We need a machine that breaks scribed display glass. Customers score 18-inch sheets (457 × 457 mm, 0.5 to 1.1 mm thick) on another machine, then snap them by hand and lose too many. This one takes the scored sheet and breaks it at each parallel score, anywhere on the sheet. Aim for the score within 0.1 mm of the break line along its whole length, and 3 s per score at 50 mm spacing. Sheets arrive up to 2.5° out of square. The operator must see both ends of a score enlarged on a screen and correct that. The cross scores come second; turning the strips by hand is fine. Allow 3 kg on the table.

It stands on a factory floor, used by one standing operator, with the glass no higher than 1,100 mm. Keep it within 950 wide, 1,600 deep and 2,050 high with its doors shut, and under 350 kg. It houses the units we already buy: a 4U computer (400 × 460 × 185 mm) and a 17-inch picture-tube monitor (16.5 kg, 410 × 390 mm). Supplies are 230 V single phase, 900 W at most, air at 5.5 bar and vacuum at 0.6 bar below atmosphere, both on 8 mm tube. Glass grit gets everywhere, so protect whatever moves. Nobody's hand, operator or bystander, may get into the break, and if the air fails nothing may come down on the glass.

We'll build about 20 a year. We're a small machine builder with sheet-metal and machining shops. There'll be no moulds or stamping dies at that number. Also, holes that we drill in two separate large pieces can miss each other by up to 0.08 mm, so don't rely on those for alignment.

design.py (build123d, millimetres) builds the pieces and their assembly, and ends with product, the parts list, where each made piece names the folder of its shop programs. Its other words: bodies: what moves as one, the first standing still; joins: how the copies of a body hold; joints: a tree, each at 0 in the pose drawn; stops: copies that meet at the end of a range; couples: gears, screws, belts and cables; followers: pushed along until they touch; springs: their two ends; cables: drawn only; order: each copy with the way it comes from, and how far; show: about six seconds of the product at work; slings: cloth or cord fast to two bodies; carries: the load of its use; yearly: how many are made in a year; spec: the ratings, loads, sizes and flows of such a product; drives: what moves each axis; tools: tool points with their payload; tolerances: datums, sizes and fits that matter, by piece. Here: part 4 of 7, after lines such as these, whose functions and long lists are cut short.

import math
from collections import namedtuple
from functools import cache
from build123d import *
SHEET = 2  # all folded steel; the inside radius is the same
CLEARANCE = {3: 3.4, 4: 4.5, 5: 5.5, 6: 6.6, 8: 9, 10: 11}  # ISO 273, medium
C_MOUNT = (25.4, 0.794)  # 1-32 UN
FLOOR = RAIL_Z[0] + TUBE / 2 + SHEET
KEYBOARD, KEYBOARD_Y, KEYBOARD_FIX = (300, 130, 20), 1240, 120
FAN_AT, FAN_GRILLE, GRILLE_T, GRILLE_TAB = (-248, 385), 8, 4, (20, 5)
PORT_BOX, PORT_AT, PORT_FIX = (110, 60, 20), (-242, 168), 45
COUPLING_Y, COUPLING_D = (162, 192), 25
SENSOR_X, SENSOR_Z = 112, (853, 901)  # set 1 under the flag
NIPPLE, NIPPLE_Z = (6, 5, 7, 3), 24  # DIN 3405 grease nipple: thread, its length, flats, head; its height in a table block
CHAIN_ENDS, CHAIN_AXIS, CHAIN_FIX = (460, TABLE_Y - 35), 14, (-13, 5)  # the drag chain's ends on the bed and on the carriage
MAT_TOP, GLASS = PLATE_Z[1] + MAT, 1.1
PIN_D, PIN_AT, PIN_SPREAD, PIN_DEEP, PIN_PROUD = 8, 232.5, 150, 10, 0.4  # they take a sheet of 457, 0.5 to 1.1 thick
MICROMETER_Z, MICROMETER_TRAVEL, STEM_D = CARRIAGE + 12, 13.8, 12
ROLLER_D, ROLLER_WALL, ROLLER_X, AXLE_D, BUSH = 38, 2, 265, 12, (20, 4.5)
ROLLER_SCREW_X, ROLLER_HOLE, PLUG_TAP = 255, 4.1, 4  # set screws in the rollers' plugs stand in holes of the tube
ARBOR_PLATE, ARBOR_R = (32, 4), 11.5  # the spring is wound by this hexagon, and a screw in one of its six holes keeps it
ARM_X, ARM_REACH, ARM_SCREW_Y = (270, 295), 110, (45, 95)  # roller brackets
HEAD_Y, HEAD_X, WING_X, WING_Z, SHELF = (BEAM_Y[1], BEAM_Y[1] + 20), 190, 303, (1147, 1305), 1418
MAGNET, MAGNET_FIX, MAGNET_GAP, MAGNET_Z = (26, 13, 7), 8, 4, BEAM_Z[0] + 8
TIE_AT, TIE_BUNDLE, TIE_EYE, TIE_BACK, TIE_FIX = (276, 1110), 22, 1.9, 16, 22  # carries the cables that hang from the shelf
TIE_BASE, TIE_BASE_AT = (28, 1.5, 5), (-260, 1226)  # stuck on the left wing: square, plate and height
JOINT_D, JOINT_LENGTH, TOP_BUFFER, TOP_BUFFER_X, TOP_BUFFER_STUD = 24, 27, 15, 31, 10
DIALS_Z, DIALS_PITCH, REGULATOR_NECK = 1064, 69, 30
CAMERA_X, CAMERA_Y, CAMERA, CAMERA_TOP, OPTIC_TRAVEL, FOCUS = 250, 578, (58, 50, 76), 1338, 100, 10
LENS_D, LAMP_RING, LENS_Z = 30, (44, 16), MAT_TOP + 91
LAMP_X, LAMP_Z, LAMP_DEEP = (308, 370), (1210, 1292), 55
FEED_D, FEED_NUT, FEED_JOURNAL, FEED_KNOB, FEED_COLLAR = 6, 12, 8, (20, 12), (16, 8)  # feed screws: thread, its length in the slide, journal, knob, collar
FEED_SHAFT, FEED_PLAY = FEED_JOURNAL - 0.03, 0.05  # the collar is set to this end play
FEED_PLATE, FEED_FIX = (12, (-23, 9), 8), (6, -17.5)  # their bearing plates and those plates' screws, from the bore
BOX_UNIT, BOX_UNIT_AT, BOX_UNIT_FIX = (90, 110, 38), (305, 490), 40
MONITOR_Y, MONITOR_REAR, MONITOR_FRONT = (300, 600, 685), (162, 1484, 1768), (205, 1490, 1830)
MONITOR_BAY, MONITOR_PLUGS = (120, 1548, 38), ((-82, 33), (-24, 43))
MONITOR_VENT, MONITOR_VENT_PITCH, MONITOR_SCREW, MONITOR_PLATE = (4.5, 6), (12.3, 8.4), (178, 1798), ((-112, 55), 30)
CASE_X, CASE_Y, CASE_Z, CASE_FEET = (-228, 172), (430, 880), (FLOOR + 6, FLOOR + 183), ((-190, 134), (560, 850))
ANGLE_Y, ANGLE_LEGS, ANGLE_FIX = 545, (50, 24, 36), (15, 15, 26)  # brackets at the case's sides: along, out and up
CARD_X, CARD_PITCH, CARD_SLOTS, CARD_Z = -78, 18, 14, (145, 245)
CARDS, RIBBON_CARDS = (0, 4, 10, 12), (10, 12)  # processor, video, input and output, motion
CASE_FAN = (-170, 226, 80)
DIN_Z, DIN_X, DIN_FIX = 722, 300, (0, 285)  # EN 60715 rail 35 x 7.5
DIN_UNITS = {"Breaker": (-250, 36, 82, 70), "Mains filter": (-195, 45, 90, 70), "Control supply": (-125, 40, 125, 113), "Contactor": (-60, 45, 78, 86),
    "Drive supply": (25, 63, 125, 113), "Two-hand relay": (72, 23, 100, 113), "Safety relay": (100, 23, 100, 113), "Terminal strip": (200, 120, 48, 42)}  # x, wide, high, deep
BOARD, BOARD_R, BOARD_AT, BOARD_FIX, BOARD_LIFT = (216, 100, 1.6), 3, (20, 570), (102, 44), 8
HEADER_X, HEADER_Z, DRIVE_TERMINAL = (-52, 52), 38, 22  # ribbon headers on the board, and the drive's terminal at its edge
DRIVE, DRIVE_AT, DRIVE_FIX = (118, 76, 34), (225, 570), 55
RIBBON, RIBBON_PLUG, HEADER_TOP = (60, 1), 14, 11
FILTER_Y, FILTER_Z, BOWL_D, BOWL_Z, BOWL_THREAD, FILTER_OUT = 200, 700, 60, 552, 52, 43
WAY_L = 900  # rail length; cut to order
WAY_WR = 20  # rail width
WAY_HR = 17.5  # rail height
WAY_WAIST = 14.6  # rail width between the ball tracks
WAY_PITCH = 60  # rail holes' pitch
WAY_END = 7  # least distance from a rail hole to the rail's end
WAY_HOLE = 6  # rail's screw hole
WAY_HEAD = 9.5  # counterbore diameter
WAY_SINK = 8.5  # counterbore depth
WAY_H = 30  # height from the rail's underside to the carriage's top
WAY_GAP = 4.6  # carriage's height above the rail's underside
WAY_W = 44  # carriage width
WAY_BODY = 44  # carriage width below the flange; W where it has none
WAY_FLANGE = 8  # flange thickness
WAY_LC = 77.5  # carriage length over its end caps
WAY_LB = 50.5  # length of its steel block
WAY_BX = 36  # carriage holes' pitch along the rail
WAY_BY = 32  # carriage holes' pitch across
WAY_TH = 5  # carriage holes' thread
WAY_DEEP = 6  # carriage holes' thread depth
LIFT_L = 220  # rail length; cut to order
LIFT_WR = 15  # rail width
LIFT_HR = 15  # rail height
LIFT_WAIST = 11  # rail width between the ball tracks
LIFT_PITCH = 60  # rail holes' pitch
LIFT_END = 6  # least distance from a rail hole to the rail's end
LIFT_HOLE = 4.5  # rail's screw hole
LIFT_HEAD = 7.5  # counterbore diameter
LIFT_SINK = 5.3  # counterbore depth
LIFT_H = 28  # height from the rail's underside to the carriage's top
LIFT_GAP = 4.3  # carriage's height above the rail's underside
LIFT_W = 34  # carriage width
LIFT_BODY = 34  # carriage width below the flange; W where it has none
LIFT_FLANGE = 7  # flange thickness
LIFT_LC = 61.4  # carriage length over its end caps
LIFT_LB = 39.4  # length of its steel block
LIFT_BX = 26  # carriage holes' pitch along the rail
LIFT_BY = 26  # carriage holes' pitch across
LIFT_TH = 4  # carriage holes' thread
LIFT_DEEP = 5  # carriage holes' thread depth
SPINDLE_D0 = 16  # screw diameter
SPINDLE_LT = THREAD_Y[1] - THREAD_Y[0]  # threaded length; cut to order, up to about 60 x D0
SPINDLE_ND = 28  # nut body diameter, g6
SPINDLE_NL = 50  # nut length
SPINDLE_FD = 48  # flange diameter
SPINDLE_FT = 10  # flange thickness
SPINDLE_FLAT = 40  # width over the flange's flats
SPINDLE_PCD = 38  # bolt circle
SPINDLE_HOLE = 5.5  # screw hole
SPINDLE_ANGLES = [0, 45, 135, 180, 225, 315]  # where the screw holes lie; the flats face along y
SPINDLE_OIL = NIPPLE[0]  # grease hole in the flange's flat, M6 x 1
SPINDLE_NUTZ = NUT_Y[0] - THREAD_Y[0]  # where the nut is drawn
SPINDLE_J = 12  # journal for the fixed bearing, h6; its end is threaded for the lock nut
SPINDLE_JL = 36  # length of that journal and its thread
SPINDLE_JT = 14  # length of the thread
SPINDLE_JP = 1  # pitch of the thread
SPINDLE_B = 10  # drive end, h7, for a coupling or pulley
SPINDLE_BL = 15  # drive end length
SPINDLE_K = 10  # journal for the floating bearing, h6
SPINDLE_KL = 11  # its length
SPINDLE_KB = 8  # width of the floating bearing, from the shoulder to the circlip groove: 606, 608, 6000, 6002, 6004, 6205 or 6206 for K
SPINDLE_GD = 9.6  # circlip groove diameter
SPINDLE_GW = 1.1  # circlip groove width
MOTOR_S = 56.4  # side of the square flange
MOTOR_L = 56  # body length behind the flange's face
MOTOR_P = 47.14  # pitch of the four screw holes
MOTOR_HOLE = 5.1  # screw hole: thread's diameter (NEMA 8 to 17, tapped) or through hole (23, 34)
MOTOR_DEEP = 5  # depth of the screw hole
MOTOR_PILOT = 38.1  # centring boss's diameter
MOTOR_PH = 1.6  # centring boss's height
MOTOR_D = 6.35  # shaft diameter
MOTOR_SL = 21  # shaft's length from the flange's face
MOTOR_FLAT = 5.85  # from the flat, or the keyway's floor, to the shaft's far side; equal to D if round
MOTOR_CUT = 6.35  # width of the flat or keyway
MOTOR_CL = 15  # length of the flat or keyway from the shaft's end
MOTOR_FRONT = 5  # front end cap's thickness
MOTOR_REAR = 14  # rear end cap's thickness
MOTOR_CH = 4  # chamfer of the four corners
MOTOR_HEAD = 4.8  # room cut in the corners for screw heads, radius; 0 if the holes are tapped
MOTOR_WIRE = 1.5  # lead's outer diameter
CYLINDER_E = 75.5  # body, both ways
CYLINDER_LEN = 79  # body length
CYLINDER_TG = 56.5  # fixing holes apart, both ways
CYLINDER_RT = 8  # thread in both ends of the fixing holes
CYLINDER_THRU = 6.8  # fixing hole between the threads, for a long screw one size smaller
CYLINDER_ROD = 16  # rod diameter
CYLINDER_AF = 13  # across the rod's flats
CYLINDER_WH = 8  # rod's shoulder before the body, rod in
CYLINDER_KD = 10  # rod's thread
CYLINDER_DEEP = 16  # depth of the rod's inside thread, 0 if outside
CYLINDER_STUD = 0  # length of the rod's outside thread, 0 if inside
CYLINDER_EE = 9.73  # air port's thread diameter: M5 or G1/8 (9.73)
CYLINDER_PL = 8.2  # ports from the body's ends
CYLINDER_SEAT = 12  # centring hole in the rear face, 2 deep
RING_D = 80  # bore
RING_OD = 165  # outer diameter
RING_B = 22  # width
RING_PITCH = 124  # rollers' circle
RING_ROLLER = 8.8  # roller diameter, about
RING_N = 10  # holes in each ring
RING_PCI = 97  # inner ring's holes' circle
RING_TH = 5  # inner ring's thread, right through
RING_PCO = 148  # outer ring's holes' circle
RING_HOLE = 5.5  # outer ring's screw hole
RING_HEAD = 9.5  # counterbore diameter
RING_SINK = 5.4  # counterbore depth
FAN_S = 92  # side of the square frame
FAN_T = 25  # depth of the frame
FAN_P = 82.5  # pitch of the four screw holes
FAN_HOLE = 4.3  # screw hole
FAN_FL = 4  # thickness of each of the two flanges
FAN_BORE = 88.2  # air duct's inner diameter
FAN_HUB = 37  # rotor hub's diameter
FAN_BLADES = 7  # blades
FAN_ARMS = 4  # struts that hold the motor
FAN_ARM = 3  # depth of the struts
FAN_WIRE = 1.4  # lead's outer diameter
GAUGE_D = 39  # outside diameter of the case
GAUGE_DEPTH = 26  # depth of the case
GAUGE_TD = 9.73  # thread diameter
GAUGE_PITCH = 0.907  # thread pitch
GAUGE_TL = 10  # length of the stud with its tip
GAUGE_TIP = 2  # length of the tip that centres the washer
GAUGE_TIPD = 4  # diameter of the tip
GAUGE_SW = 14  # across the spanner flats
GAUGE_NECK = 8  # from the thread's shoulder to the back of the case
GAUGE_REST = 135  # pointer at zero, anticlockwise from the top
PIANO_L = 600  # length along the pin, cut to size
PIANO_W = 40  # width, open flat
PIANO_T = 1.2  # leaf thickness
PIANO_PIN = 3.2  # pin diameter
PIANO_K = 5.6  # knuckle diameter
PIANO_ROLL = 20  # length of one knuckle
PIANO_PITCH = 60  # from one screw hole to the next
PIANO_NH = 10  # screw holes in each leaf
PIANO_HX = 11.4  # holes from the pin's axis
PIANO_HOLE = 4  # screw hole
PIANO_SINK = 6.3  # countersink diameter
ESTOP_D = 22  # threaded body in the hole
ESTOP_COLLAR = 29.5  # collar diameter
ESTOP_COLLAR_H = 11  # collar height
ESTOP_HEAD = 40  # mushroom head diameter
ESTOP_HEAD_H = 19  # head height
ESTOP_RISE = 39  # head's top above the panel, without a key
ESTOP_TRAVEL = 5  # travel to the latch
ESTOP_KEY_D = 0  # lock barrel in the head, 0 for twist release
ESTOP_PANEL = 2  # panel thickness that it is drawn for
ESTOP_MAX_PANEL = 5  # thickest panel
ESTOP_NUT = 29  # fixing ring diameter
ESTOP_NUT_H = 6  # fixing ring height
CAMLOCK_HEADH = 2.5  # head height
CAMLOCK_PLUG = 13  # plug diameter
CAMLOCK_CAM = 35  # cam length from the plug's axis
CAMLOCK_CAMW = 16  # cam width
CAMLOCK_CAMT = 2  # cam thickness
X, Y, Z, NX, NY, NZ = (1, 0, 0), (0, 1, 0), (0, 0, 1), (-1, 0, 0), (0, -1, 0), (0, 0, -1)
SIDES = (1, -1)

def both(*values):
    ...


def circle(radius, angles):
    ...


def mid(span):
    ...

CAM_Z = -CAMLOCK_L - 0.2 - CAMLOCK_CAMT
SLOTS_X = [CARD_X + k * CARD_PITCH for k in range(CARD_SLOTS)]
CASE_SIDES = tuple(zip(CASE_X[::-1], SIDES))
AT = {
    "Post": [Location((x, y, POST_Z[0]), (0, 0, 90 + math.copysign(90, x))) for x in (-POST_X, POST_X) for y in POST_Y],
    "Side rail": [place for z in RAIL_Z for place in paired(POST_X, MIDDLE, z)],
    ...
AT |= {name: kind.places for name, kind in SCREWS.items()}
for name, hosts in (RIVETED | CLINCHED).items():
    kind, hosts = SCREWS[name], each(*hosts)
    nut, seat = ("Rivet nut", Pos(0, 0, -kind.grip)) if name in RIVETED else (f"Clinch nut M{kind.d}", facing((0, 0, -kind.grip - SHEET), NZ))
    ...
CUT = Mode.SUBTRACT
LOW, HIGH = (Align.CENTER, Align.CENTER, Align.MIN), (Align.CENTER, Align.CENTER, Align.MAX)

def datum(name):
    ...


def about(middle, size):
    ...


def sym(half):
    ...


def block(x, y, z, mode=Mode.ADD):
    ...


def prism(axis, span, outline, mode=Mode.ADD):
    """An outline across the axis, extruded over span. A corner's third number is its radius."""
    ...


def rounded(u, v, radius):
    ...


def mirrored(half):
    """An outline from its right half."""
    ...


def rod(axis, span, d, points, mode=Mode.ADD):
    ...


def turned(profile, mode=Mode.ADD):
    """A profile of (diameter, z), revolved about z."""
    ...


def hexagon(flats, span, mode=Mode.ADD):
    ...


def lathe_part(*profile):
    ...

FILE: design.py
def make_feed_screw(length):
    (knob, high), journal, end = FEED_KNOB, FEED_SHAFT, -FEED_PLATE[2] - FEED_COLLAR[1]
    with BuildPart() as screw:
        turned([(0, -length), (FEED_D - 1, -length), (FEED_D, 0.5 - length), (FEED_D, end), (journal, end), (journal, 0), (12, 0), (12, 4), (knob, 4), (knob, high),
            (0, high)])
        rod("z", (4, high), 1, circle(knob / 2, range(0, 360, 12)), CUT)
    return screw.part


def make_feed_collar():
    with BuildPart() as collar:
        d, high = FEED_COLLAR
        turned([(FEED_JOURNAL, 0), (d, 0), (d, high), (FEED_JOURNAL, high)])
        rod("x", (0, d / 2), 4, [(0, high / 2)], CUT)
    return collar.part


def make_screw_on_tie():
    with BuildPart() as tie:
        for d, mode in ((TIE_BUNDLE + 2.6, Mode.ADD), (TIE_BUNDLE, CUT)):
            rod("y", sym(2.4), d, [(0, TIE_BACK)], mode)
        block((-TIE_BUNDLE / 2 - 5.6, -TIE_BUNDLE / 2), sym(5.3), (0, 8))  # head
        block((-TIE_BUNDLE / 2 - 1.3, -TIE_BUNDLE / 2), sym(2.4), (8, TIE_BACK))
        block((-TIE_FIX, -TIE_BUNDLE / 2), sym(3.7), (0, TIE_EYE))
        for d, mode in ((10.6, Mode.ADD), (5.3, CUT)):
            rod("z", (0, TIE_EYE), d, [(-TIE_FIX, 0)], mode)
    return tie.part


def make_tie_base():
    with BuildPart() as base:
        side, plate, high = TIE_BASE
        prism("z", (0, plate), rounded(sym(side / 2), sym(side / 2), 2))
        block(sym(side / 4), sym(side / 4), (plate, high))
        for x, y in ((side, 5), (5, side)):  # the strap goes through either way
            block(sym(x / 2), sym(y / 2), (plate, high - plate), CUT)
    return base.part


def make_chain_end():
    with BuildPart() as end:
        block(sym(7), sym(10), (0, CHAIN_AXIS + 7))
        block((CHAIN_FIX[0] - 5, 0), sym(10), (0, 3))
        rod("y", sym(10), 8, [(0, CHAIN_AXIS)], CUT)
        rod("z", (0, 3), CLEARANCE[4], [(CHAIN_FIX[0], y) for y in both(CHAIN_FIX[1])], CUT)
    return end.part


def make_lock_plug():
    with BuildPart() as plug:
        rod("z", (CAM_Z + CAMLOCK_CAMT, CAMLOCK_HEADH), CAMLOCK_PLUG, [(0, 0)])
        block(sym(3.5), sym(3.5), (CAM_Z + 0.1, CAM_Z + CAMLOCK_CAMT))  # the square that turns the cam
        block(sym(1.1), sym(3.9), (-12, CAMLOCK_HEADH), CUT)  # keyway
        rod("z", (CAM_Z, CAM_Z + 7), 4, [(0, 0)], CUT)
    return plug.part


def make_lock_cam():
    with BuildPart() as cam:
        half, z = CAMLOCK_CAMW / 2, (CAM_Z, CAM_Z + CAMLOCK_CAMT)
        prism("z", z, rounded((-half, CAMLOCK_CAM), sym(half), 4))
        block(sym(3.55), sym(3.55), z, CUT)
    return cam.part


def make_port_box():
    with BuildPart() as box:
        prism("z", (0, PORT_BOX[2]), rounded(sym(PORT_BOX[0] / 2), sym(PORT_BOX[1] / 2), 2))
        rod("z", (0, 9), 4, [(x, 0) for x in both(PORT_FIX)], CUT)
    return box.part


def make_port_plug():
    with BuildPart() as plug:
        prism("y", sym(7), mirrored([(16, PORT_BOX[2]), (16, PORT_BOX[2] + 16), (7, PORT_BOX[2] + 36)]))
        rod("z", (PORT_BOX[2], PORT_BOX[2] + 26), 5, [(x, 0) for x in both(13)])
    return plug.part


def make_fan_grille():
    with BuildPart() as grille:
        z = (0, GRILLE_T)
        prism("z", z, rounded(sym(FAN_S / 2), sym(FAN_S / 2), 4))
        prism("z", z, rounded(sym(GRILLE_TAB[0] / 2), about(FAN_S / 2, 2 * GRILLE_TAB[1]), 2))  # finger tab
        rod("z", z, FAN_BORE - 2, [(0, 0)], CUT)
        rod("z", z, 20, [(0, 0)])
        for d in (38, 54, 70):
            turned([(d, 1), (d + 3, 1), (d + 3, 3), (d, 3)])
        with PolarLocations(27, FAN_GRILLE):
            Box(40, 3, GRILLE_T, rotation=(0, 0, 20), align=LOW)
        rod("z", z, CLEARANCE[4], [(x, y) for x in both(FAN_P / 2) for y in both(FAN_P / 2)], CUT)
    return grille.part


def make_keyboard():
    with BuildPart() as keyboard:
        prism("z", (0, KEYBOARD[2] - 6), rounded(sym(KEYBOARD[0] / 2), sym(KEYBOARD[1] / 2), 6))
        with Locations((0, 0, KEYBOARD[2])), GridLocations(19, 19, 15, 6):
            Box(15, 15, 6, align=HIGH)
        rod("z", (0, 9), 4, [(x, 0) for x in both(KEYBOARD_FIX)], CUT)
    return keyboard.part


def make_computer_case():
    with BuildPart() as case, datum("Computer case"):
        inner, rear = lambda span: (span[0] + 1.2, span[1] - 1.2), (CASE_Y[0], CASE_Y[0] + 1.2)
        block(CASE_X, CASE_Y, CASE_Z)
        block(inner(CASE_X), inner(CASE_Y), inner(CASE_Z), CUT)
        rod("z", (FLOOR, CASE_Z[0] + 6), 22, [(x, y) for x in CASE_FEET[0] for y in CASE_FEET[1]])
        for x, side in CASE_SIDES:  # threads for slide rails
            for d, mode in ((9, Mode.ADD), (4, CUT)):
                rod("x", (x, x - side * 5), d, [(ANGLE_Y + y, FLOOR + ANGLE_FIX[2]) for y in both(ANGLE_FIX[0])], mode)
        with Locations(*[(x, CASE_Y[0], mid(CARD_Z)) for x in SLOTS_X]):
            Box(13, 3, CARD_Z[1] - CARD_Z[0] - 8, mode=CUT)
        with Locations(*[(x + 6 * k, CASE_Y[0], CASE_Z[1] - 28) for x in (-70, -20, 80) for k in range(7 if x < -50 else 14)]):  # vents
            Box(3.5, 3, 14, mode=CUT)
        for d, mode in ((CASE_FAN[2], CUT), (64, Mode.ADD), (60, CUT), (44, Mode.ADD), (40, CUT), (24, Mode.ADD)):  # the fan's guard
            rod("y", rear, d, [CASE_FAN[:2]], mode)
        for wide, high in ((CASE_FAN[2] + 2, 3), (3, CASE_FAN[2] + 2)):
            block(about(CASE_FAN[0], wide), rear, about(CASE_FAN[1], high))
        heads = (CASE_Y[0] - 2, CASE_Y[0])
        rod("y", heads, 7, [(CASE_FAN[0] + x, CASE_FAN[1] + z) for x in both(36) for z in both(36)] + [(x, CASE_Z[1] - 26) for x in (CASE_X[0] + 22, -28)])  # screws
        block(about(-134, 12), heads, about(160, 24))  # voltage selector
        block(CASE_X, (CASE_Y[0], CASE_Y[0] + 0.5), about(CASE_Z[1] - 10, 1), CUT)  # the lid's seam
        block((CASE_X[0] + 20, mid(CASE_X)), (CASE_Y[1], CASE_Y[1] + 8), (CASE_Z[0] + 20, CASE_Z[1] - 20))  # drive door
    return case.part


def make_computer_supply():
    with BuildPart() as supply, datum("Computer case"):
        block(about(CASE_FAN[0], 100), (CASE_Y[0] + 1.2, CASE_Y[0] + 150), (CASE_Z[0] + 6, CASE_FAN[1] + 50))
    return supply.part


def make_computer_cards():  # backplane and four cards
    with BuildPart() as cards, datum("Computer case"):
        block((SLOTS_X[0] - 10, SLOTS_X[-1] + 10), (CASE_Y[0] + 4, CASE_Y[0] + 270), (CASE_Z[0] + 6, CASE_Z[0] + 12))
        for k in CARDS:
            block(about(SLOTS_X[k], 1.6), (CASE_Y[0] + 4, CASE_Y[0] + (340 if k == 0 else 200)), (CASE_Z[0] + 12, CARD_Z[1]))
    return cards.part


def make_computer_brackets():
    with BuildPart() as brackets, datum("Computer case"):
        with Locations(*[(x, CASE_Y[0] - 0.5, mid(CARD_Z)) for x in SLOTS_X]):
            Box(7, 1, CARD_Z[1] - CARD_Z[0])
        for k in RIBBON_CARDS:  # shrouded headers
            block(about(SLOTS_X[k], 12), (CASE_Y[0] - 9, CASE_Y[0] - 1), about(mid(CARD_Z), RIBBON[0] + 8))
            block(about(SLOTS_X[k], 8), (CASE_Y[0] - 9, CASE_Y[0] - 2), about(mid(CARD_Z), RIBBON[0] + 4), CUT)
    return brackets.part


CASE_PLUGS = {"mains": (-100, 272, 26, 22), "keyboard": (-112, 160, 14, 14), "serial": (SLOTS_X[0], 170, 12, 30), "video": (SLOTS_X[4], 205, 12, 36)}  # x, z, wide, high


def make_computer_plugs():
    with BuildPart() as plugs, datum("Computer case"):
        for x, z, wide, high in CASE_PLUGS.values():
            prism("y", (CASE_Y[0] - 36, CASE_Y[0] - (x > -90)), rounded(about(x, wide), about(z, high), 3))
    return plugs.part


def make_ribbon_plug():
    with BuildPart() as plug:
        block(sym(RIBBON[0] / 2 + 2), sym(4), (0, RIBBON_PLUG))
    return plug.part


def ribbon(k, loop):
    """A flat cable from a card's plug to the terminal board's, through points with the way that its width lies there."""
    card, board = ((AT["Ribbon plug"][k + end] * Pos(0, 0, RIBBON_PLUG)).position for end in (0, 2))
    rows = [(card, Z), *loop, (board, NX)]
    marks = [step / (len(rows) - 1) for step in range(len(rows))]
    path = Edge.make_spline([Vector(point) for point, _ in rows], [Vector(NY), Vector(Y)], parameters=marks).geom_adaptor()
    sections = []
    for step in range(4 * len(rows) - 3):
        row = min(step // 4, len(rows) - 2)
        at, share = step / 4 / (len(rows) - 1), step / 4 - row
        along, lie = Vector(path.DN(at, 1)).normalized(), Vector(rows[row][1]) * (1 - share) + Vector(rows[row + 1][1]) * share
        sections.append(Plane(Vector(path.Value(at)), lie - along * lie.dot(along), along) * Wire.make_rect(*RIBBON))
    with BuildPart() as cable, datum("Computer case"):
        add(Solid.make_loft(sections, ruled=True), clean=False)
    return cable.part


def make_signal_ribbon():
    return ribbon(0, [((100, 370, 185), Z), ((135, 335, 190), (-0.4, 0, 1)), ((165, 345, 260), (-1, 0, 0.3)), ((120, 385, 370), (-1, 0, -0.5)),
        ((40, 420, 480), (-1, 0, -0.5)), ((-14, 470, 580), (-1, 0, -0.1)), ((BOARD_AT[0] + HEADER_X[0], 550, 608), NX)])


def make_motion_ribbon():
    return ribbon(1, [((160, 392, 190), Z), ((230, 385, 185), (-0.3, 0, 1)), ((265, 390, 250), (-1, 0, 0.2)), ((220, 410, 370), (-1, 0, -0.5)),
        ((140, 440, 490), (-1, 0, -0.5)), ((92, 485, 582), (-1, 0, -0.1)), ((BOARD_AT[0] + HEADER_X[1], 550, 608), NX)])


def make_top_hat_rail():
    with BuildPart() as rail:
        prism("x", sym(DIN_X), mirrored([(13.5, 0), (13.5, 6.5), (17.5, 6.5), (17.5, 7.5), (12.5, 7.5), (12.5, 1)]))
        rod("z", (0, 1), CLEARANCE[4], [(x, 0) for x in (-DIN_FIX[1], *DIN_FIX)], CUT)
    return rail.part


def make_rail_unit(name):
    _, wide, high, deep = DIN_UNITS[name]
    with BuildPart() as unit:
        prism("x", sym(wide / 2), mirrored([(high / 2, 3), (high / 2, deep - 18), (high / 2 - 14, deep - 18), (high / 2 - 14, deep)]))
        prism("x", sym(wide / 2), mirrored([(16.8, 3), (16.8, 6.5), (17.5, 6.5), (17.5, 7.5)]), CUT)  # its clip
        with Locations(*[(0, y, deep - 18) for y in both(high / 2 - 7)]), GridLocations(9, 0, wide // 9, 1):  # terminal screws
            Cylinder(2.2, 3, align=HIGH, mode=CUT)
    return unit.part


def make_stepper_drive():
    with BuildPart() as drive:
        block(sym(DRIVE[0] / 2), sym(DRIVE[1] / 2), (0, 3))
        block(sym(DRIVE_FIX - 6), sym(DRIVE[1] / 2), (3, DRIVE[2]))
        with Locations((0, 0, DRIVE[2])), GridLocations(8, 0, 11, 1):  # fins
            Box(4, DRIVE[1], 8, align=HIGH, mode=CUT)
        rod("z", (0, 3), CLEARANCE[4], [(x, 0) for x in both(DRIVE_FIX)], CUT)
    return drive.part


def make_eared_unit(size, fix, hole):
    with BuildPart() as unit:
        prism("z", (0, size[2]), rounded(sym(size[0] / 2), sym(size[1] / 2), 4))
        block(sym(fix + 5), sym(6), (0, 3))
        rod("z", (0, 3), hole, [(x, 0) for x in both(fix)], CUT)
    return unit.part


def make_filter_head():
    with BuildPart() as head:
        block((0, 3), sym(28), (-20, 50))
        prism("z", (-20, 22), rounded((3, FILTER_OUT + 33), sym(35), 6))
        block((FILTER_OUT - 20, FILTER_OUT + 20), (-68, -35), (-18, 18))  # the shut-off valve and its knob
        rod("z", (-20, -5), BOWL_THREAD, [(FILTER_OUT, 0)], CUT)
        rod("z", (18, 40), 28, [(FILTER_OUT, -52)])
        rod("x", (0, 3), CLEARANCE[4], [(y, 40) for y in both(20)], CUT)
    return head.part


def make_filter_bowl():
    with BuildPart() as bowl, Locations((FILTER_OUT, 0, 0)):
        low = BOWL_Z - FILTER_Z
        turned([(0, low - 18), (10, low - 18), (10, low), (BOWL_D - 24, low + 2), (BOWL_D - 6, low + 12), (BOWL_D, low + 28), (BOWL_D, -20), (BOWL_THREAD, -20),
            (BOWL_THREAD, -8), (0, -8)])
    return bowl.part


def make_air_valve(outlets, inlets):
    with BuildPart() as valve:
        block((inlets[0] - 19, 42), sym(13.5), (0, 18))
        block((42, 68), sym(13), (0, 30))  # coil and plug
        rod("y", (13.5, 31), 12, [(x, 9) for x in outlets])
        rod("y", (-31, -13.5), 12, [(x, 9) for x in inlets])
        rod("z", (0, 18), 3.3, [(x, -9) for x in both(8)], CUT)
    return valve.part


def make_regulator():
    with BuildPart() as regulator:
        prism("z", (-44, -SHEET), rounded(sym(21), sym(21), 5))
        turned([(0, -SHEET), (REGULATOR_NECK, -SHEET), (REGULATOR_NECK, 9), (24, 9), (24, 12), (29, 12), (29, 28), (25, 31), (0, 31)])
        rod("z", (12, 31), 4, circle(15.5, range(0, 360, 30)), CUT)
        rod("z", (-54, -44), 11, circle(13, range(0, 360, 90)))
    return regulator.part


def make_coupling():
    long = COUPLING_Y[1] - COUPLING_Y[0]
    folds = [point for z in (10, 13.5, 17) for point in ((COUPLING_D, z), (COUPLING_D - 7, z + 1), (COUPLING_D - 7, z + 2), (COUPLING_D, z + 3))]
    return lathe_part((MOTOR_D, 0), (COUPLING_D, 0), *folds, (COUPLING_D, long), (SPINDLE_B, long), (SPINDLE_B, long / 2), (MOTOR_D, long / 2))


def make_motor_encoder():
    return lathe_part((0, -MOTOR_L - 18), (42, -MOTOR_L - 18), (46, -MOTOR_L - 16), (46, -MOTOR_L), (0, -MOTOR_L))


def make_position_sensor():
    return lathe_part((0, 0), (8, 0), (8, SENSOR_Z[1] - SENSOR_Z[0]), (0, SENSOR_Z[1] - SENSOR_Z[0]))


def make_micrometer_sleeve():
    return lathe_part((6.5, 22), (STEM_D, 22), (STEM_D, 44), (15, 44), (15, 100), (6.5, 100))


def make_micrometer_spindle():
    with BuildPart() as spindle:
        end = 100 + MICROMETER_TRAVEL
        turned([(0, 3.25), (6.5, 3.25), (6.5, end), (15.2, end), (15.2, 80), (16.5, 80), (19, 88), (19, 128), (12, 130), (12, 145), (0, 145)])
        with Locations((0, 0, 3.25)):
            Sphere(3.25)
        with Locations((0, 0, 82)), PolarLocations(8.7, 50):  # its scale
            Box(1, 0.3, 4, mode=CUT)
    return spindle.part


def make_roller_spring_drum():
    plug = ROLLER_D - 2 * ROLLER_WALL + 0.04
    with BuildPart() as drum:
        turned([(0, 120), (plug - 2, 120), (plug - 2, ROLLER_X - BUSH[0]), (plug, ROLLER_X - BUSH[0]), (plug, ROLLER_X - 1),
            (AXLE_D + 0.1, ROLLER_X - 1), (AXLE_D + 0.1, 140.1), (20, 140.1), (20, 129.9), (0, 129.9)])
        rod("x", (0, plug / 2), PLUG_TAP, [(0, ROLLER_SCREW_X)], CUT)
    return drum.part


ARBOR_HOLES = circle(ARBOR_R, range(30, 360, 60))


def make_roller_spring_arbor():
    with BuildPart() as arbor:
        plate = (ARM_X[0] - ARBOR_PLATE[1], ARM_X[0])
        turned([(0, 130), (19, 130), (19, 140), (AXLE_D, 140), (AXLE_D, ARM_X[0]), (0, ARM_X[0])])
        hexagon(ARBOR_PLATE[0], plate)
        rod("z", plate, 4, ARBOR_HOLES, CUT)
        rod("z", (ARM_X[0] - 14, ARM_X[0]), 6, [(0, 0)], CUT)
    return arbor.part


def make_guard_switch():
    with BuildPart() as switch:
        block(sym(MAGNET[0] / 2), sym(MAGNET[2]), (0, MAGNET[1]))
        rod("z", (0, MAGNET[1]), CLEARANCE[3], [(x, 0) for x in both(MAGNET_FIX)], CUT)
    return switch.part


def make_guard_magnet():
    with BuildPart() as magnet:
        Box(*MAGNET, align=LOW)
        rod("z", (0, MAGNET[2]), CLEARANCE[3], [(x, 0) for x in both(MAGNET_FIX)], CUT)
    return magnet.part


def make_reed_switch():
    with BuildPart() as switch:
        block((0.3, 2.4), sym(2.5), (0, 17))
        block((2.4, 4.5), sym(3.2), (0, 17))
    return switch.part


def make_floating_joint():
    with BuildPart() as joint:
        turned([(0, -12), (8, -12), (8, 0), (14, 0), (14, 6), (JOINT_D, 6), (JOINT_D, JOINT_LENGTH - 3), (CYLINDER_ROD, JOINT_LENGTH),
            (CYLINDER_KD, JOINT_LENGTH), (CYLINDER_KD, JOINT_LENGTH + 13), (0, JOINT_LENGTH + 13)])
        hexagon(17, (0, 6))
    return joint.part


def make_light_source():
    with BuildPart() as source:
        wide, high = LAMP_X[1] - LAMP_X[0], LAMP_Z[1] - LAMP_Z[0]
        prism("z", (0, LAMP_DEEP), rounded(sym(wide / 2), sym(high / 2), 3))
        rod("z", (0, 11), 4, [(0, y) for y in both(25)], CUT)
    return source.part


LENS_LENGTH = CAMERA_TOP - CAMERA[2] - LENS_Z


def make_camera():
    with BuildPart() as camera:
        prism("z", (LENS_LENGTH, LENS_LENGTH + CAMERA[2]), rounded(sym(CAMERA[0] / 2), sym(CAMERA[1] / 2), 3))
        rod("z", (LENS_LENGTH + CAMERA[2], LENS_LENGTH + CAMERA[2] + 10), 14, [(0, 0)])
        rod("z", (LENS_LENGTH, LENS_LENGTH + 7), C_MOUNT[0], [(0, 0)], CUT)
    return camera.part


def make_lens():  # C mount
    return lathe_part((0, 4), (LENS_D - 6, 4), (LENS_D - 6, 0), (LENS_D, 0), (LENS_D, LENS_LENGTH), (C_MOUNT[0], LENS_LENGTH), (C_MOUNT[0], LENS_LENGTH + 4),
        (0, LENS_LENGTH + 4))


def make_box_supply():
    with BuildPart() as supply:
        Box(*BOX_UNIT, align=LOW)
        with Locations((0, 0, BOX_UNIT[2])), GridLocations(0, 8, 1, 11):
            Box(BOX_UNIT[0] - 20, 3, 3, align=HIGH, mode=CUT)
        rod("z", (0, 7), 4, [(0, y) for y in both(BOX_UNIT_FIX)], CUT)
    return supply.part


def make_monitor():
    (rear, neck, front), (half, low, top), (wide, chin, brow) = MONITOR_Y, MONITOR_REAR, MONITOR_FRONT
    rows = [(rear, half - 4, low + 3, top - 4, 8), (rear + 6, half, low, top, 10), (rear + 140, half + 9, low, top + 14, 14),
        (neck - 40, wide - 12, chin - 3, brow - 16, 16), (neck, wide, chin, brow, 14), (front, wide, chin, brow, 14)]
    with BuildPart() as shell:
        for y, x, bottom, crown, radius in rows:
            with BuildSketch(Plane.XZ.offset(-y)), Locations((0, (bottom + crown) / 2)):
                RectangleRounded(2 * x, crown - bottom, radius)
        loft(ruled=True)
    with BuildPart() as monitor, datum("Monitor"):
        add(shell.part)
        prism("z", (SHELF + 24, low + 10), rounded(sym(half - 6), (rear + MONITOR_BAY[2], neck + 40), 14))  # chassis and swivel foot
        rod("z", (SHELF + SHEET, SHELF + 24), 290, [(0, rear + 215)])
        block(sym(MONITOR_BAY[0]), (rear, rear + MONITOR_BAY[2]), (low - 10, MONITOR_BAY[1]), CUT)
        for x, across in MONITOR_PLUGS:  # sockets
            block(about(x, across - 8), about(rear + MONITOR_BAY[2], 20), about(low - 2, 16), CUT)
        block(sym(62), (rear, rear + 1), (1562, 1646), CUT)  # the seat of its type plate
        (slot, tall), (pitch, rise), first = MONITOR_VENT, MONITOR_VENT_PITCH, top - 11
        with Locations(*[(side * pitch * k, rear, first - rise * row) for side in SIDES for k in range(2, 11) for row in range(10 if k > 8 else 11)]):  # vents
            Box(slot, 36, tall, mode=CUT)
        with Locations(*[(pitch * k, rear, first - 6 * rise) for k in (-1, 0, 1)]):  # blind flutes between their two fields
            Box(slot, 3, 13 * rise, mode=CUT)
        with Locations(*[(pitch * k, rear + y, top + y / 10) for k in range(-10, 11) for y in (45, 105)]):  # vents in the top
            Box(slot, 48, 16, mode=CUT)
        case_screws = [(x, MONITOR_SCREW[1]) for x in both(MONITOR_SCREW[0])]
        rod("y", (rear, neck - 40), 14, case_screws, CUT)
        rod("y", (neck - 43, neck - 40), 8, case_screws)
        for grow, mode in ((1, CUT), (-1.5, Mode.ADD)):  # the seam between shell and bezel
            prism("y", (neck + 4, neck + 6), rounded(sym(wide + grow), (chin - grow, brow + grow), 14 + grow), mode)
        bay = rear + MONITOR_BAY[2]
        block(MONITOR_PLATE[0], (bay, bay + 1.5), about(low - 2, MONITOR_PLATE[1]), CUT)  # the sockets' plate and its screw
        rod("y", (bay - 1, bay + 1.5), 7, [(MONITOR_PLATE[0][1] - 28, low - 6)])
        block(sym(wide - 38), (front - 8, front), (chin + 50, brow - 32), CUT)  # the screen
    return monitor.part


def make_monitor_plugs():
    with BuildPart() as plugs, datum("Monitor"):
        face = MONITOR_Y[0] + MONITOR_BAY[2]
        for x, wide in MONITOR_PLUGS:
            prism("y", (face - 26, face), rounded(about(x, wide), about(MONITOR_REAR[1] - 2, 24), 3))
            block(about(x, wide - 8), (face, face + 10), about(MONITOR_REAR[1] - 2, 16))
    return plugs.part


def make_glass_sheet():  # the work
    with BuildPart() as sheet:
        Box(2 * PIN_AT - PIN_D - 0.1, 2 * PIN_AT - PIN_D - 0.1, GLASS, align=LOW)
    return sheet.part


def way_helper(length, play):  # the rail's section, grown by the play, drawn along x
    w, n, h = WAY_WR / 2 + play, WAY_WAIST / 2 + play, WAY_HR
    with BuildPart() as bar:
        with BuildSketch(Plane.YZ):
            with BuildLine():
                Polyline((0, -play), (w, -play), (w, h * 0.45), (n, h * 0.58), (n, h * 0.68), (w, h * 0.8), (w, h * 0.95 + play), (w - h * 0.05, h + play),
                    (0, h + play), close=True)
            make_face()
            mirror(about=Plane.YZ)
        extrude(amount=length / 2, both=True)
    return bar.part


def make_way_rail():
    count = int((WAY_L - 2 * WAY_END) // WAY_PITCH) + 1
    with BuildPart() as rail:
        add(way_helper(WAY_L, 0))
        with Locations((0, 0, WAY_HR)):
            with GridLocations(WAY_PITCH, 1, count, 1):
                CounterBoreHole(WAY_HOLE / 2, WAY_HEAD / 2, WAY_SINK)
    return rail.part


def make_way_carriage():
    with BuildPart() as carriage:
        with Locations((0, 0, WAY_H)):
            Box(WAY_LB, WAY_BODY, WAY_H - WAY_GAP, align=(Align.CENTER, Align.CENTER, Align.MAX))
            Box(WAY_LB, WAY_W, WAY_FLANGE, align=(Align.CENTER, Align.CENTER, Align.MAX))
        chamfer(carriage.edges().filter_by(Axis.X).group_by(Axis.Z)[-1], WAY_H * 0.02)
        with Locations((0, 0, WAY_GAP)):  # the plastic end caps, a little smaller than the block
            Box(WAY_LC, WAY_BODY * 0.97, (WAY_H - WAY_GAP) * 0.95, align=(Align.CENTER, Align.CENTER, Align.MIN))
        with Locations((WAY_LC / 2 - WAY_H * 0.04, 0, WAY_GAP), (WAY_H * 0.04 - WAY_LC / 2, 0, WAY_GAP)):  # the line between cap and end seal
            Box(0.3, WAY_W, WAY_H, align=(Align.CENTER, Align.CENTER, Align.MIN), mode=Mode.SUBTRACT)
            Box(0.3, WAY_BODY * 0.94, (WAY_H - WAY_GAP) * 0.92, align=(Align.CENTER, Align.CENTER, Align.MIN))
        add(way_helper(WAY_LC, 0.15), mode=Mode.SUBTRACT)
        with Locations((0, 0, WAY_H - WAY_DEEP / 2)):
            with GridLocations(WAY_BX, WAY_BY, 2, 2):
                Cylinder(WAY_TH / 2, WAY_DEEP, mode=Mode.SUBTRACT)
        rod("x", (WAY_LC / 2 - NIPPLE[1] - 2, WAY_LC / 2), NIPPLE[0], [(0, NIPPLE_Z)], CUT)
    return carriage.part


def lift_helper(length, play):  # the rail's section, grown by the play, drawn along x
    w, n, h = LIFT_WR / 2 + play, LIFT_WAIST / 2 + play, LIFT_HR
    with BuildPart() as bar:
        with BuildSketch(Plane.YZ):
            with BuildLine():
                Polyline((0, -play), (w, -play), (w, h * 0.45), (n, h * 0.58), (n, h * 0.68), (w, h * 0.8), (w, h * 0.95 + play), (w - h * 0.05, h + play),
                    (0, h + play), close=True)
            make_face()
            mirror(about=Plane.YZ)
        extrude(amount=length / 2, both=True)
    return bar.part


def make_lift_rail():
    count = int((LIFT_L - 2 * LIFT_END) // LIFT_PITCH) + 1
    with BuildPart() as rail:
        add(lift_helper(LIFT_L, 0))
        with Locations((0, 0, LIFT_HR)):
            with GridLocations(LIFT_PITCH, 1, count, 1):
                CounterBoreHole(LIFT_HOLE / 2, LIFT_HEAD / 2, LIFT_SINK)
    return rail.part


def make_lift_carriage():
    with BuildPart() as carriage:
        with Locations((0, 0, LIFT_H)):
            Box(LIFT_LB, LIFT_BODY, LIFT_H - LIFT_GAP, align=(Align.CENTER, Align.CENTER, Align.MAX))
            Box(LIFT_LB, LIFT_W, LIFT_FLANGE, align=(Align.CENTER, Align.CENTER, Align.MAX))
        chamfer(carriage.edges().filter_by(Axis.X).group_by(Axis.Z)[-1], LIFT_H * 0.02)
        with Locations((0, 0, LIFT_GAP)):  # the plastic end caps, a little smaller than the block
            Box(LIFT_LC, LIFT_BODY * 0.97, (LIFT_H - LIFT_GAP) * 0.95, align=(Align.CENTER, Align.CENTER, Align.MIN))
        with Locations((LIFT_LC / 2 - LIFT_H * 0.04, 0, LIFT_GAP), (LIFT_H * 0.04 - LIFT_LC / 2, 0, LIFT_GAP)):  # the line between cap and end seal
            Box(0.3, LIFT_W, LIFT_H, align=(Align.CENTER, Align.CENTER, Align.MIN), mode=Mode.SUBTRACT)
            Box(0.3, LIFT_BODY * 0.94, (LIFT_H - LIFT_GAP) * 0.92, align=(Align.CENTER, Align.CENTER, Align.MIN))
        add(lift_helper(LIFT_LC, 0.15), mode=Mode.SUBTRACT)
        with Locations((0, 0, LIFT_H - LIFT_DEEP / 2)):
            with GridLocations(LIFT_BX, LIFT_BY, 2, 2):
                Cylinder(LIFT_TH / 2, LIFT_DEEP, mode=Mode.SUBTRACT)
    return carriage.part


def make_spindle_screw():
    low = (Align.CENTER, Align.CENTER, Align.MIN)
    with BuildPart() as screw:
        Cylinder(SPINDLE_D0 / 2, SPINDLE_LT, align=low)  # the ball thread, at its major diameter
        chamfer(screw.edges().filter_by(GeomType.CIRCLE), 0.05 * SPINDLE_D0)
        with Locations((0, 0, -SPINDLE_JL)):
            Cylinder(SPINDLE_J / 2, SPINDLE_JL, align=low)
        with Locations((0, 0, -SPINDLE_JL - SPINDLE_BL)):
            Cylinder(SPINDLE_B / 2, SPINDLE_BL, align=low)
        with Locations((0, 0, SPINDLE_LT)):
            Cylinder(SPINDLE_K / 2, SPINDLE_KL, align=low)
        ends = screw.edges().filter_by(GeomType.CIRCLE).sort_by(Axis.Z)
        chamfer([ends[0], ends[-1]], 0.5)
        with BuildSketch(Plane.XY.offset(SPINDLE_LT + SPINDLE_KB)):  # circlip groove
            Circle(SPINDLE_K / 2 + 1)
            Circle(SPINDLE_GD / 2, mode=Mode.SUBTRACT)
        extrude(amount=SPINDLE_GW, mode=Mode.SUBTRACT)
        with BuildSketch(Plane.XY.offset(SPINDLE_JT - SPINDLE_JL)):  # run-out of the lock nut's thread
            Circle(SPINDLE_J / 2 + 1)
            Circle(SPINDLE_J / 2 - 0.7 * SPINDLE_JP, mode=Mode.SUBTRACT)
        extrude(amount=1.5 * SPINDLE_JP, mode=Mode.SUBTRACT)
    return screw.part

def make_spindle_nut():
    low = (Align.CENTER, Align.CENTER, Align.MIN)
    with BuildPart() as nut:
        with Locations((0, 0, SPINDLE_NUTZ - SPINDLE_FT)):
            Cylinder(SPINDLE_FD / 2, SPINDLE_FT, align=low)
            Box(SPINDLE_FD, SPINDLE_FLAT, SPINDLE_FT, align=low, mode=Mode.INTERSECT)
        with Locations(*[(SPINDLE_PCD / 2 * math.cos(math.radians(a)), SPINDLE_PCD / 2 * math.sin(math.radians(a)), SPINDLE_NUTZ) for a in SPINDLE_ANGLES]):
            Hole(SPINDLE_HOLE / 2)
        with Locations((0, 0, SPINDLE_NUTZ)):
            Cylinder(SPINDLE_ND / 2, SPINDLE_NL - SPINDLE_FT, align=low)
        chamfer(nut.edges().filter_by(GeomType.CIRCLE).sort_by(Axis.Z)[-1], 0.8)
        with Locations((0, 0, SPINDLE_NUTZ)):
            Hole(SPINDLE_D0 / 2 + 0.2)
        with Locations((0, 0, SPINDLE_NUTZ - SPINDLE_FT), (0, 0, SPINDLE_NUTZ + SPINDLE_NL - SPINDLE_FT)):  # seats of the wipers
            Cylinder(SPINDLE_D0 / 2 + 0.25 * (SPINDLE_ND - SPINDLE_D0), 2, mode=Mode.SUBTRACT)
        if SPINDLE_OIL:
            with Locations(Location((0, -SPINDLE_FLAT / 2, SPINDLE_NUTZ - SPINDLE_FT / 2), (90, 0, 0))):
                Cylinder(SPINDLE_OIL / 2, SPINDLE_FLAT - SPINDLE_D0 - 2, mode=Mode.SUBTRACT)
    return nut.part


def motor_helper(top, tall):
    """A length of the body behind the flange, with room for the screw heads."""
    with BuildPart() as block:
        with Locations((0, 0, top - tall / 2)):
            Box(MOTOR_S, MOTOR_S, tall)
        chamfer(block.edges().filter_by(Axis.Z), MOTOR_CH)
        if MOTOR_HEAD:
            for a in (45, 135, 225, 315):
                with Locations(Location((0, 0, 0), (0, 0, a)) * Location((MOTOR_P * 0.7071, 0, top - tall / 2))):
                    Cylinder(MOTOR_HEAD, tall, mode=Mode.SUBTRACT)
                    Box(MOTOR_S, 2 * MOTOR_HEAD, tall, align=(Align.MIN, Align.CENTER, Align.CENTER), mode=Mode.SUBTRACT)
    return block.part


def make_motor_caps():
    with BuildPart() as caps:
        with Locations((0, 0, -MOTOR_FRONT / 2)):
            Box(MOTOR_S, MOTOR_S, MOTOR_FRONT)
        chamfer(caps.edges().filter_by(Axis.Z), MOTOR_CH)
        with Locations((0, 0, MOTOR_PH / 2)):
            Cylinder(MOTOR_PILOT / 2, MOTOR_PH)
        with Locations((0, 0, MOTOR_PH)):
            Hole(MOTOR_D / 2 + 0.1, MOTOR_PH + MOTOR_FRONT - 1)
            CounterBoreHole(MOTOR_D / 2 + 0.1, MOTOR_D * 0.9, 0.6, MOTOR_PH + 1)  # shallow recess in front of the bearing
        with Locations(*[(x, y, 0) for x in (-MOTOR_P / 2, MOTOR_P / 2) for y in (-MOTOR_P / 2, MOTOR_P / 2)]):
            Hole(MOTOR_HOLE / 2, MOTOR_DEEP)
        add(motor_helper(MOTOR_REAR - MOTOR_L, MOTOR_REAR))
        with Locations((0, -MOTOR_S / 2, MOTOR_REAR * 0.6 - MOTOR_L)):
            Box(4 * MOTOR_WIRE + 1.5, 4, MOTOR_WIRE + 1.5, mode=Mode.SUBTRACT)  # where the leads come out
        if not MOTOR_HEAD:
            with Locations(*[(x, y, -MOTOR_L + 0.6) for x in (-MOTOR_P / 2, MOTOR_P / 2) for y in (-MOTOR_P / 2, MOTOR_P / 2)]):
                Cylinder((MOTOR_S - MOTOR_P) / 4, 1.2, mode=Mode.SUBTRACT)  # the case screws' heads lie in these
    return caps.part


def make_motor_stator():
    return motor_helper(-MOTOR_FRONT, MOTOR_L - MOTOR_FRONT - MOTOR_REAR)


def make_motor_shaft():
    low = 1.2 - MOTOR_FRONT
    with BuildPart() as shaft:
        with Locations((0, 0, (MOTOR_SL + low) / 2)):
            Cylinder(MOTOR_D / 2, MOTOR_SL - low)
        chamfer(shaft.edges().group_by(Axis.Z)[-1], 0.06 * MOTOR_D)
        if MOTOR_FLAT < MOTOR_D:
            with Locations((0, MOTOR_FLAT - MOTOR_D / 2, MOTOR_SL - MOTOR_CL / 2)):
                Box(MOTOR_CUT, MOTOR_D, MOTOR_CL, align=(Align.CENTER, Align.MIN, Align.CENTER), mode=Mode.SUBTRACT)
    return shaft.part


def make_cylinder_body():
    cap, half = 2 * CYLINDER_PL, CYLINDER_E / 2
    corners = [(x, y) for x in (-CYLINDER_TG / 2, CYLINDER_TG / 2) for y in (-CYLINDER_TG / 2, CYLINDER_TG / 2)]
    low, high = (Align.CENTER, Align.CENTER, Align.MIN), (Align.CENTER, Align.CENTER, Align.MAX)
    with BuildPart() as body:
        for z, side, height in ((0, CYLINDER_E, cap), (cap, CYLINDER_E - 0.6, CYLINDER_LEN - 2 * cap), (CYLINDER_LEN - cap, CYLINDER_E, cap)):  # cap, barrel, cap
            with BuildSketch(Plane.XY.offset(z)):
                RectangleRounded(side, side, 0.1 * CYLINDER_E)
            extrude(amount=height)
        with BuildSketch(Plane.XY.offset(cap)):  # T-grooves for sensors, on three sides of the barrel
            with Locations((half - 1, 0), (1 - half, 0)):
                Rectangle(3, 5.2)
            with Locations((half - 3.4, 0), (3.4 - half, 0)):
                Rectangle(2.2, 6.4)
            with Locations((0, half - 1)):
                Rectangle(5.2, 3)
            with Locations((0, half - 3.4)):
                Rectangle(6.4, 2.2)
        extrude(amount=CYLINDER_LEN - 2 * cap, mode=Mode.SUBTRACT)
        with Locations(*[(x, y, 0) for x, y in corners]):
            Cylinder(CYLINDER_THRU / 2, CYLINDER_LEN, align=low, mode=Mode.SUBTRACT)
            Cylinder(CYLINDER_RT / 2, 2 * CYLINDER_RT, align=low, mode=Mode.SUBTRACT)
        with Locations(*[(x, y, CYLINDER_LEN) for x, y in corners]):
            Cylinder(CYLINDER_RT / 2, 2 * CYLINDER_RT, align=high, mode=Mode.SUBTRACT)
        with Locations(*[Location((0, -half, z), (90, 0, 0)) for z in (CYLINDER_PL, CYLINDER_LEN - CYLINDER_PL)]):
            Cylinder(CYLINDER_EE / 2, 4.5 if CYLINDER_EE == 5 else 7.5, align=high, mode=Mode.SUBTRACT)  # air ports
        Cylinder(CYLINDER_SEAT / 2, 2, align=low, mode=Mode.SUBTRACT)
        with Locations((0, 0, CYLINDER_LEN)):
            Cylinder(CYLINDER_ROD / 2 + 0.1, CYLINDER_LEN - cap, align=high, mode=Mode.SUBTRACT)
            Cylinder(CYLINDER_ROD / 2 + 2, 1, align=high, mode=Mode.SUBTRACT)  # the rod seal's seat
    return body.part


def make_cylinder_rod():
    top = CYLINDER_LEN + CYLINDER_WH
    low, high = (Align.CENTER, Align.CENTER, Align.MIN), (Align.CENTER, Align.CENTER, Align.MAX)
    with BuildPart() as rod:
        with Locations((0, 0, top)):
            Cylinder(CYLINDER_ROD / 2, top - 2 * CYLINDER_PL - 0.5, align=high)
        chamfer(rod.faces().sort_by(Axis.Z)[-1].edges(), 0.5)
        with Locations((CYLINDER_AF / 2 + 5, 0, top), (-CYLINDER_AF / 2 - 5, 0, top)):
            Box(10, CYLINDER_ROD, CYLINDER_WH - 1, align=high, mode=Mode.SUBTRACT)  # flats for a spanner
        with Locations((0, 0, top)):
            if CYLINDER_STUD:
                Cylinder(CYLINDER_KD / 2, CYLINDER_STUD, align=low)
            else:
                Cylinder(CYLINDER_KD / 2, CYLINDER_DEEP, align=high, mode=Mode.SUBTRACT)
    return rod.part


def make_ring_outer_ring():
    p, h, c = RING_PITCH / 2, RING_ROLLER * 0.707, RING_B / 2
    with BuildPart() as ring:
        with BuildSketch(Plane.XZ):
            with BuildLine():  # the V is the rollers' track
                Polyline((p + 0.25, 0), (RING_OD / 2, 0), (RING_OD / 2, RING_B), (p + 0.25, RING_B), (p + 0.25, c + h), (p + 0.25 + h, c), (p + 0.25, c - h),
                    close=True)
            make_face()
        revolve(axis=Axis.Z)
        chamfer(ring.edges().filter_by(GeomType.CIRCLE).group_by(SortBy.RADIUS)[-1], RING_B * 0.05)
        with Locations((0, 0, RING_B)):
            with PolarLocations(RING_PCO / 2, RING_N):
                CounterBoreHole(RING_HOLE / 2, RING_HEAD / 2, RING_SINK)
    return ring.part


def make_ring_inner_ring():
    p, h, c = RING_PITCH / 2, RING_ROLLER * 0.707, RING_B / 2
    with BuildPart() as ring:
        with BuildSketch(Plane.XZ):
            with BuildLine():
                Polyline((RING_D / 2, 0), (p - 0.25, 0), (p - 0.25, c - h), (p, c - h), (p + h, c), (p, c + h), (p - 0.25, c + h), (p - 0.25, RING_B),
                    (RING_D / 2, RING_B), close=True)
            make_face()
        revolve(axis=Axis.Z)
        chamfer(ring.edges().filter_by(GeomType.CIRCLE).group_by(SortBy.RADIUS)[0], RING_B * 0.05)
        with PolarLocations(RING_PCI / 2, RING_N):
            Cylinder(RING_TH / 2, 2 * RING_B, mode=Mode.SUBTRACT)  # tapped through
    return ring.part


def make_fan_frame():
    with BuildPart() as frame:
        with BuildSketch(Plane.XY, Plane.XY.offset(FAN_T - FAN_FL)):
            RectangleRounded(FAN_S, FAN_S, (FAN_S - FAN_P) * 0.42)
        extrude(amount=FAN_FL)
        with Locations((0, 0, FAN_T / 2)):
            Cylinder(FAN_S / 2 - 0.2, FAN_T)
            Cylinder(FAN_BORE / 2, FAN_T, mode=Mode.SUBTRACT)
        with Locations((0, 0, FAN_ARM / 2)):
            Cylinder(FAN_HUB / 2, FAN_ARM)  # motor's base, with the circuit board inside
        reach = (FAN_BORE + 1 - FAN_HUB) / 2 + 1
        for k in range(FAN_ARMS):
            with Locations(Location((0, 0, 0), (0, 0, 360 / FAN_ARMS * k - 90)) * Location((FAN_HUB / 2 - 1 + reach / 2, 0, FAN_ARM / 2))):
                Box(reach, 2 * FAN_WIRE + 1.4, FAN_ARM)
        with Locations(*[(x, y, FAN_T / 2) for x in (-FAN_P / 2, FAN_P / 2) for y in (-FAN_P / 2, FAN_P / 2)]):
            Cylinder(FAN_HOLE / 2 + 2, FAN_T)  # closed corners
            Cylinder(FAN_HOLE / 2, FAN_T, mode=Mode.SUBTRACT)
        with Locations((0, -FAN_HUB / 2 + 1 - FAN_S / 2, FAN_WIRE / 2)):
            Box(2 * FAN_WIRE + 0.1, FAN_S, FAN_WIRE + 0.1, mode=Mode.SUBTRACT)  # the leads' channel, out through the flange
    return frame.part


def make_fan_rotor():
    low, high = FAN_ARM + 0.4, FAN_T - 0.5
    tall, tip = high - low - 0.8, FAN_BORE / 2 - 0.012 * FAN_S - 0.1
    with BuildPart() as blade:
        for r, lean in ((FAN_HUB / 2 - 0.6, 48), (tip + 2, 28)):
            c, s = math.cos(math.radians(lean)), math.sin(math.radians(lean))
            half = tall / s / 2 * 0.94
            with BuildSketch(Plane((r, 0, (low + high) / 2), (0, c, s), (1, 0, 0))):
                with BuildLine():
                    ThreePointArc((-half, 0), (0, half * 0.14 + 0.5 + FAN_S / 150), (half, 0))
                    ThreePointArc((half, 0), (0, half * 0.14), (-half, 0))
                make_face()
        loft()
        with Locations((0, 0, (low + high) / 2)):
            Cylinder(tip, high - low, mode=Mode.INTERSECT)
    with BuildPart() as rotor:
        with Locations((0, 0, (low + high) / 2)):
            Cylinder(FAN_HUB / 2, high - low)
        fillet(rotor.edges().group_by(Axis.Z)[-1], FAN_HUB * 0.04)
        for k in range(FAN_BLADES):
            add(blade.part.rotate(Axis.Z, 360 / FAN_BLADES * k))
    return rotor.part


def make_gauge_stem():
    down, up = (Align.CENTER, Align.CENTER, Align.MAX), (Align.CENTER, Align.CENTER, Align.MIN)
    with BuildPart() as stem:
        Box(GAUGE_SW, GAUGE_SW, GAUGE_NECK, align=up)  # the spanner flats
        Cylinder(GAUGE_TD / 2, GAUGE_TL - GAUGE_TIP, align=down)
        chamfer(stem.edges().group_by(Axis.Z)[0], GAUGE_PITCH / 2)
        Cylinder(GAUGE_TIPD / 2, GAUGE_TL, align=down)
        Cylinder(GAUGE_TIPD / 4, GAUGE_TL + 2, align=down, mode=Mode.SUBTRACT)
    return stem.part


def make_gauge_case():
    up = (Align.CENTER, Align.CENTER, Align.MIN)
    with BuildPart() as case:
        with Locations((0, 0, GAUGE_NECK)):
            Cylinder(GAUGE_D / 2 - 1, GAUGE_DEPTH, align=up)
        fillet(case.edges().group_by(Axis.Z)[0], 2)
        with Locations((0, 0, GAUGE_NECK + GAUGE_DEPTH - 6)):
            Cylinder(GAUGE_D / 2, 6, align=up)  # the ring that holds the window
        fillet(case.edges().group_by(Axis.Z)[-1], 0.9)
        with Locations((0, 0, GAUGE_NECK + GAUGE_DEPTH - 5)):
            Cylinder(GAUGE_D / 2 - 2.5, 5, align=up, mode=Mode.SUBTRACT)
    return case.part


def make_gauge_dial():
    with BuildPart() as dial:
        with BuildSketch(Plane.XY.offset(GAUGE_NECK + GAUGE_DEPTH - 5)):
            Circle(GAUGE_D / 2 - 2.6)
            with PolarLocations(GAUGE_D * 0.385, 51, -45, 270, endpoint=True):
                Rectangle(GAUGE_D * 0.03, GAUGE_D * 0.005, mode=Mode.SUBTRACT)
            with PolarLocations(GAUGE_D * 0.37, 11, -45, 270, endpoint=True):
                Rectangle(GAUGE_D * 0.06, GAUGE_D * 0.012, mode=Mode.SUBTRACT)
        extrude(amount=0.5)
    return dial.part


def make_gauge_pointer():
    with BuildPart() as pointer:
        with BuildSketch(Plane.XY.offset(GAUGE_NECK + GAUGE_DEPTH - 4.3)):
            Circle(GAUGE_D * 0.05)
            with Locations(Location((0, 0, 0), (0, 0, GAUGE_REST))):
                Polygon((-GAUGE_D * 0.025, -GAUGE_D * 0.13), (GAUGE_D * 0.025, -GAUGE_D * 0.13), (GAUGE_D * 0.004, GAUGE_D * 0.36),
                    (-GAUGE_D * 0.004, GAUGE_D * 0.36), align=None)
        extrude(amount=0.5)
    return pointer.part


def piano_helper(side, first):
    """One leaf: a plate with a roll along its whole edge, then notched for the other leaf's knuckles."""
    with BuildPart() as leaf:
        with Locations((side * PIANO_W / 4, 0, PIANO_T / 2)):
            Box(PIANO_W / 2, PIANO_L, PIANO_T)
        with Locations(Location((0, 0, PIANO_K / 2), (90, 0, 0))):
            Cylinder(PIANO_K / 2, PIANO_L)
        with Locations(*[(side * 0.15, -PIANO_L / 2 + (k + 0.5) * PIANO_ROLL, PIANO_K / 2) for k in range(first, math.ceil(PIANO_L / PIANO_ROLL), 2)]):
            Box(PIANO_K + 0.3, PIANO_ROLL + 0.2, PIANO_K + 0.1, mode=Mode.SUBTRACT)
        with Locations((side * PIANO_HX, 0, PIANO_T)):
            with GridLocations(0, PIANO_PITCH, 1, PIANO_NH):
                CounterSinkHole(PIANO_HOLE / 2, PIANO_SINK / 2, counter_sink_angle=90)
    return leaf.part


def make_piano_fixed_leaf():
    with BuildPart() as leaf:
        add(piano_helper(-1, 1))
        with Locations(Location((0, 0, PIANO_K / 2), (90, 0, 0))):
            Cylinder(PIANO_PIN / 2, PIANO_L)  # the pin, pinched in this leaf
    return leaf.part


def make_piano_moving_leaf():
    with BuildPart() as leaf:
        add(piano_helper(1, 0))
        with Locations(Location((0, 0, PIANO_K / 2), (90, 0, 0))):
            Cylinder(PIANO_PIN / 2 + 0.03, PIANO_L, mode=Mode.SUBTRACT)
    return leaf.part


def make_estop_body():
    with BuildPart() as body:
        Cylinder(ESTOP_COLLAR / 2, ESTOP_COLLAR_H, align=(Align.CENTER, Align.CENTER, Align.MIN))
        fillet(body.edges().group_by(Axis.Z)[-1], 1.2)
        Cylinder(ESTOP_D / 2, ESTOP_MAX_PANEL + ESTOP_NUT_H + 2, rotation=(180, 0, 0), align=(Align.CENTER, Align.CENTER, Align.MIN))
        with Locations((0, 0, ESTOP_COLLAR_H)):
            Cylinder(0.41 * ESTOP_D + 0.15, 2 * ESTOP_TRAVEL + 2, mode=Mode.SUBTRACT)  # the head's stem slides here
    return body.part


def make_estop_head():
    with BuildPart() as head:
        with Locations((0, 0, ESTOP_RISE - ESTOP_HEAD_H / 2)):
            Cylinder(ESTOP_HEAD / 2, ESTOP_HEAD_H)
        fillet(head.edges().group_by(Axis.Z)[-1], 0.5 * ESTOP_HEAD_H)
        fillet(head.edges().group_by(Axis.Z)[0], 1.5)
        with Locations((0, 0, ESTOP_COLLAR_H - 0.8)):
            Cylinder(0.41 * ESTOP_D, ESTOP_RISE - ESTOP_COLLAR_H - 2, align=(Align.CENTER, Align.CENTER, Align.MIN))
        if ESTOP_KEY_D:
            with Locations((0, 0, ESTOP_RISE - 1)):
                Cylinder(ESTOP_KEY_D / 2, 5, align=(Align.CENTER, Align.CENTER, Align.MIN))
            with Locations((0, 0, ESTOP_RISE + 4)):
                Box(2, 0.55 * ESTOP_KEY_D, 6, mode=Mode.SUBTRACT)  # keyway
        else:
            with BuildSketch(Plane.XY.offset(ESTOP_RISE)):  # arrows that show the way to turn
                for a in (0, 120, 240):
                    SlotArc(CenterArc((0, 0), 0.19 * ESTOP_HEAD, a, 60), 0.035 * ESTOP_HEAD)
                    with Locations(Location((0.19 * ESTOP_HEAD * math.cos(math.radians(a)), 0.19 * ESTOP_HEAD * math.sin(math.radians(a)), 0), (0, 0, a + 30))):
                        RegularPolygon(0.07 * ESTOP_HEAD, 3)
            extrude(amount=-0.7, mode=Mode.SUBTRACT)
    return head.part


def make_estop_nut():
    with BuildPart() as nut:
        with Locations((0, 0, -ESTOP_PANEL - ESTOP_NUT_H / 2)):
            Cylinder(ESTOP_NUT / 2, ESTOP_NUT_H)
            with PolarLocations(ESTOP_NUT / 2, 12):
                Cylinder(0.05 * ESTOP_NUT, ESTOP_NUT_H, mode=Mode.SUBTRACT)
            Cylinder(ESTOP_D / 2, ESTOP_NUT_H, mode=Mode.SUBTRACT)
    return nut.part
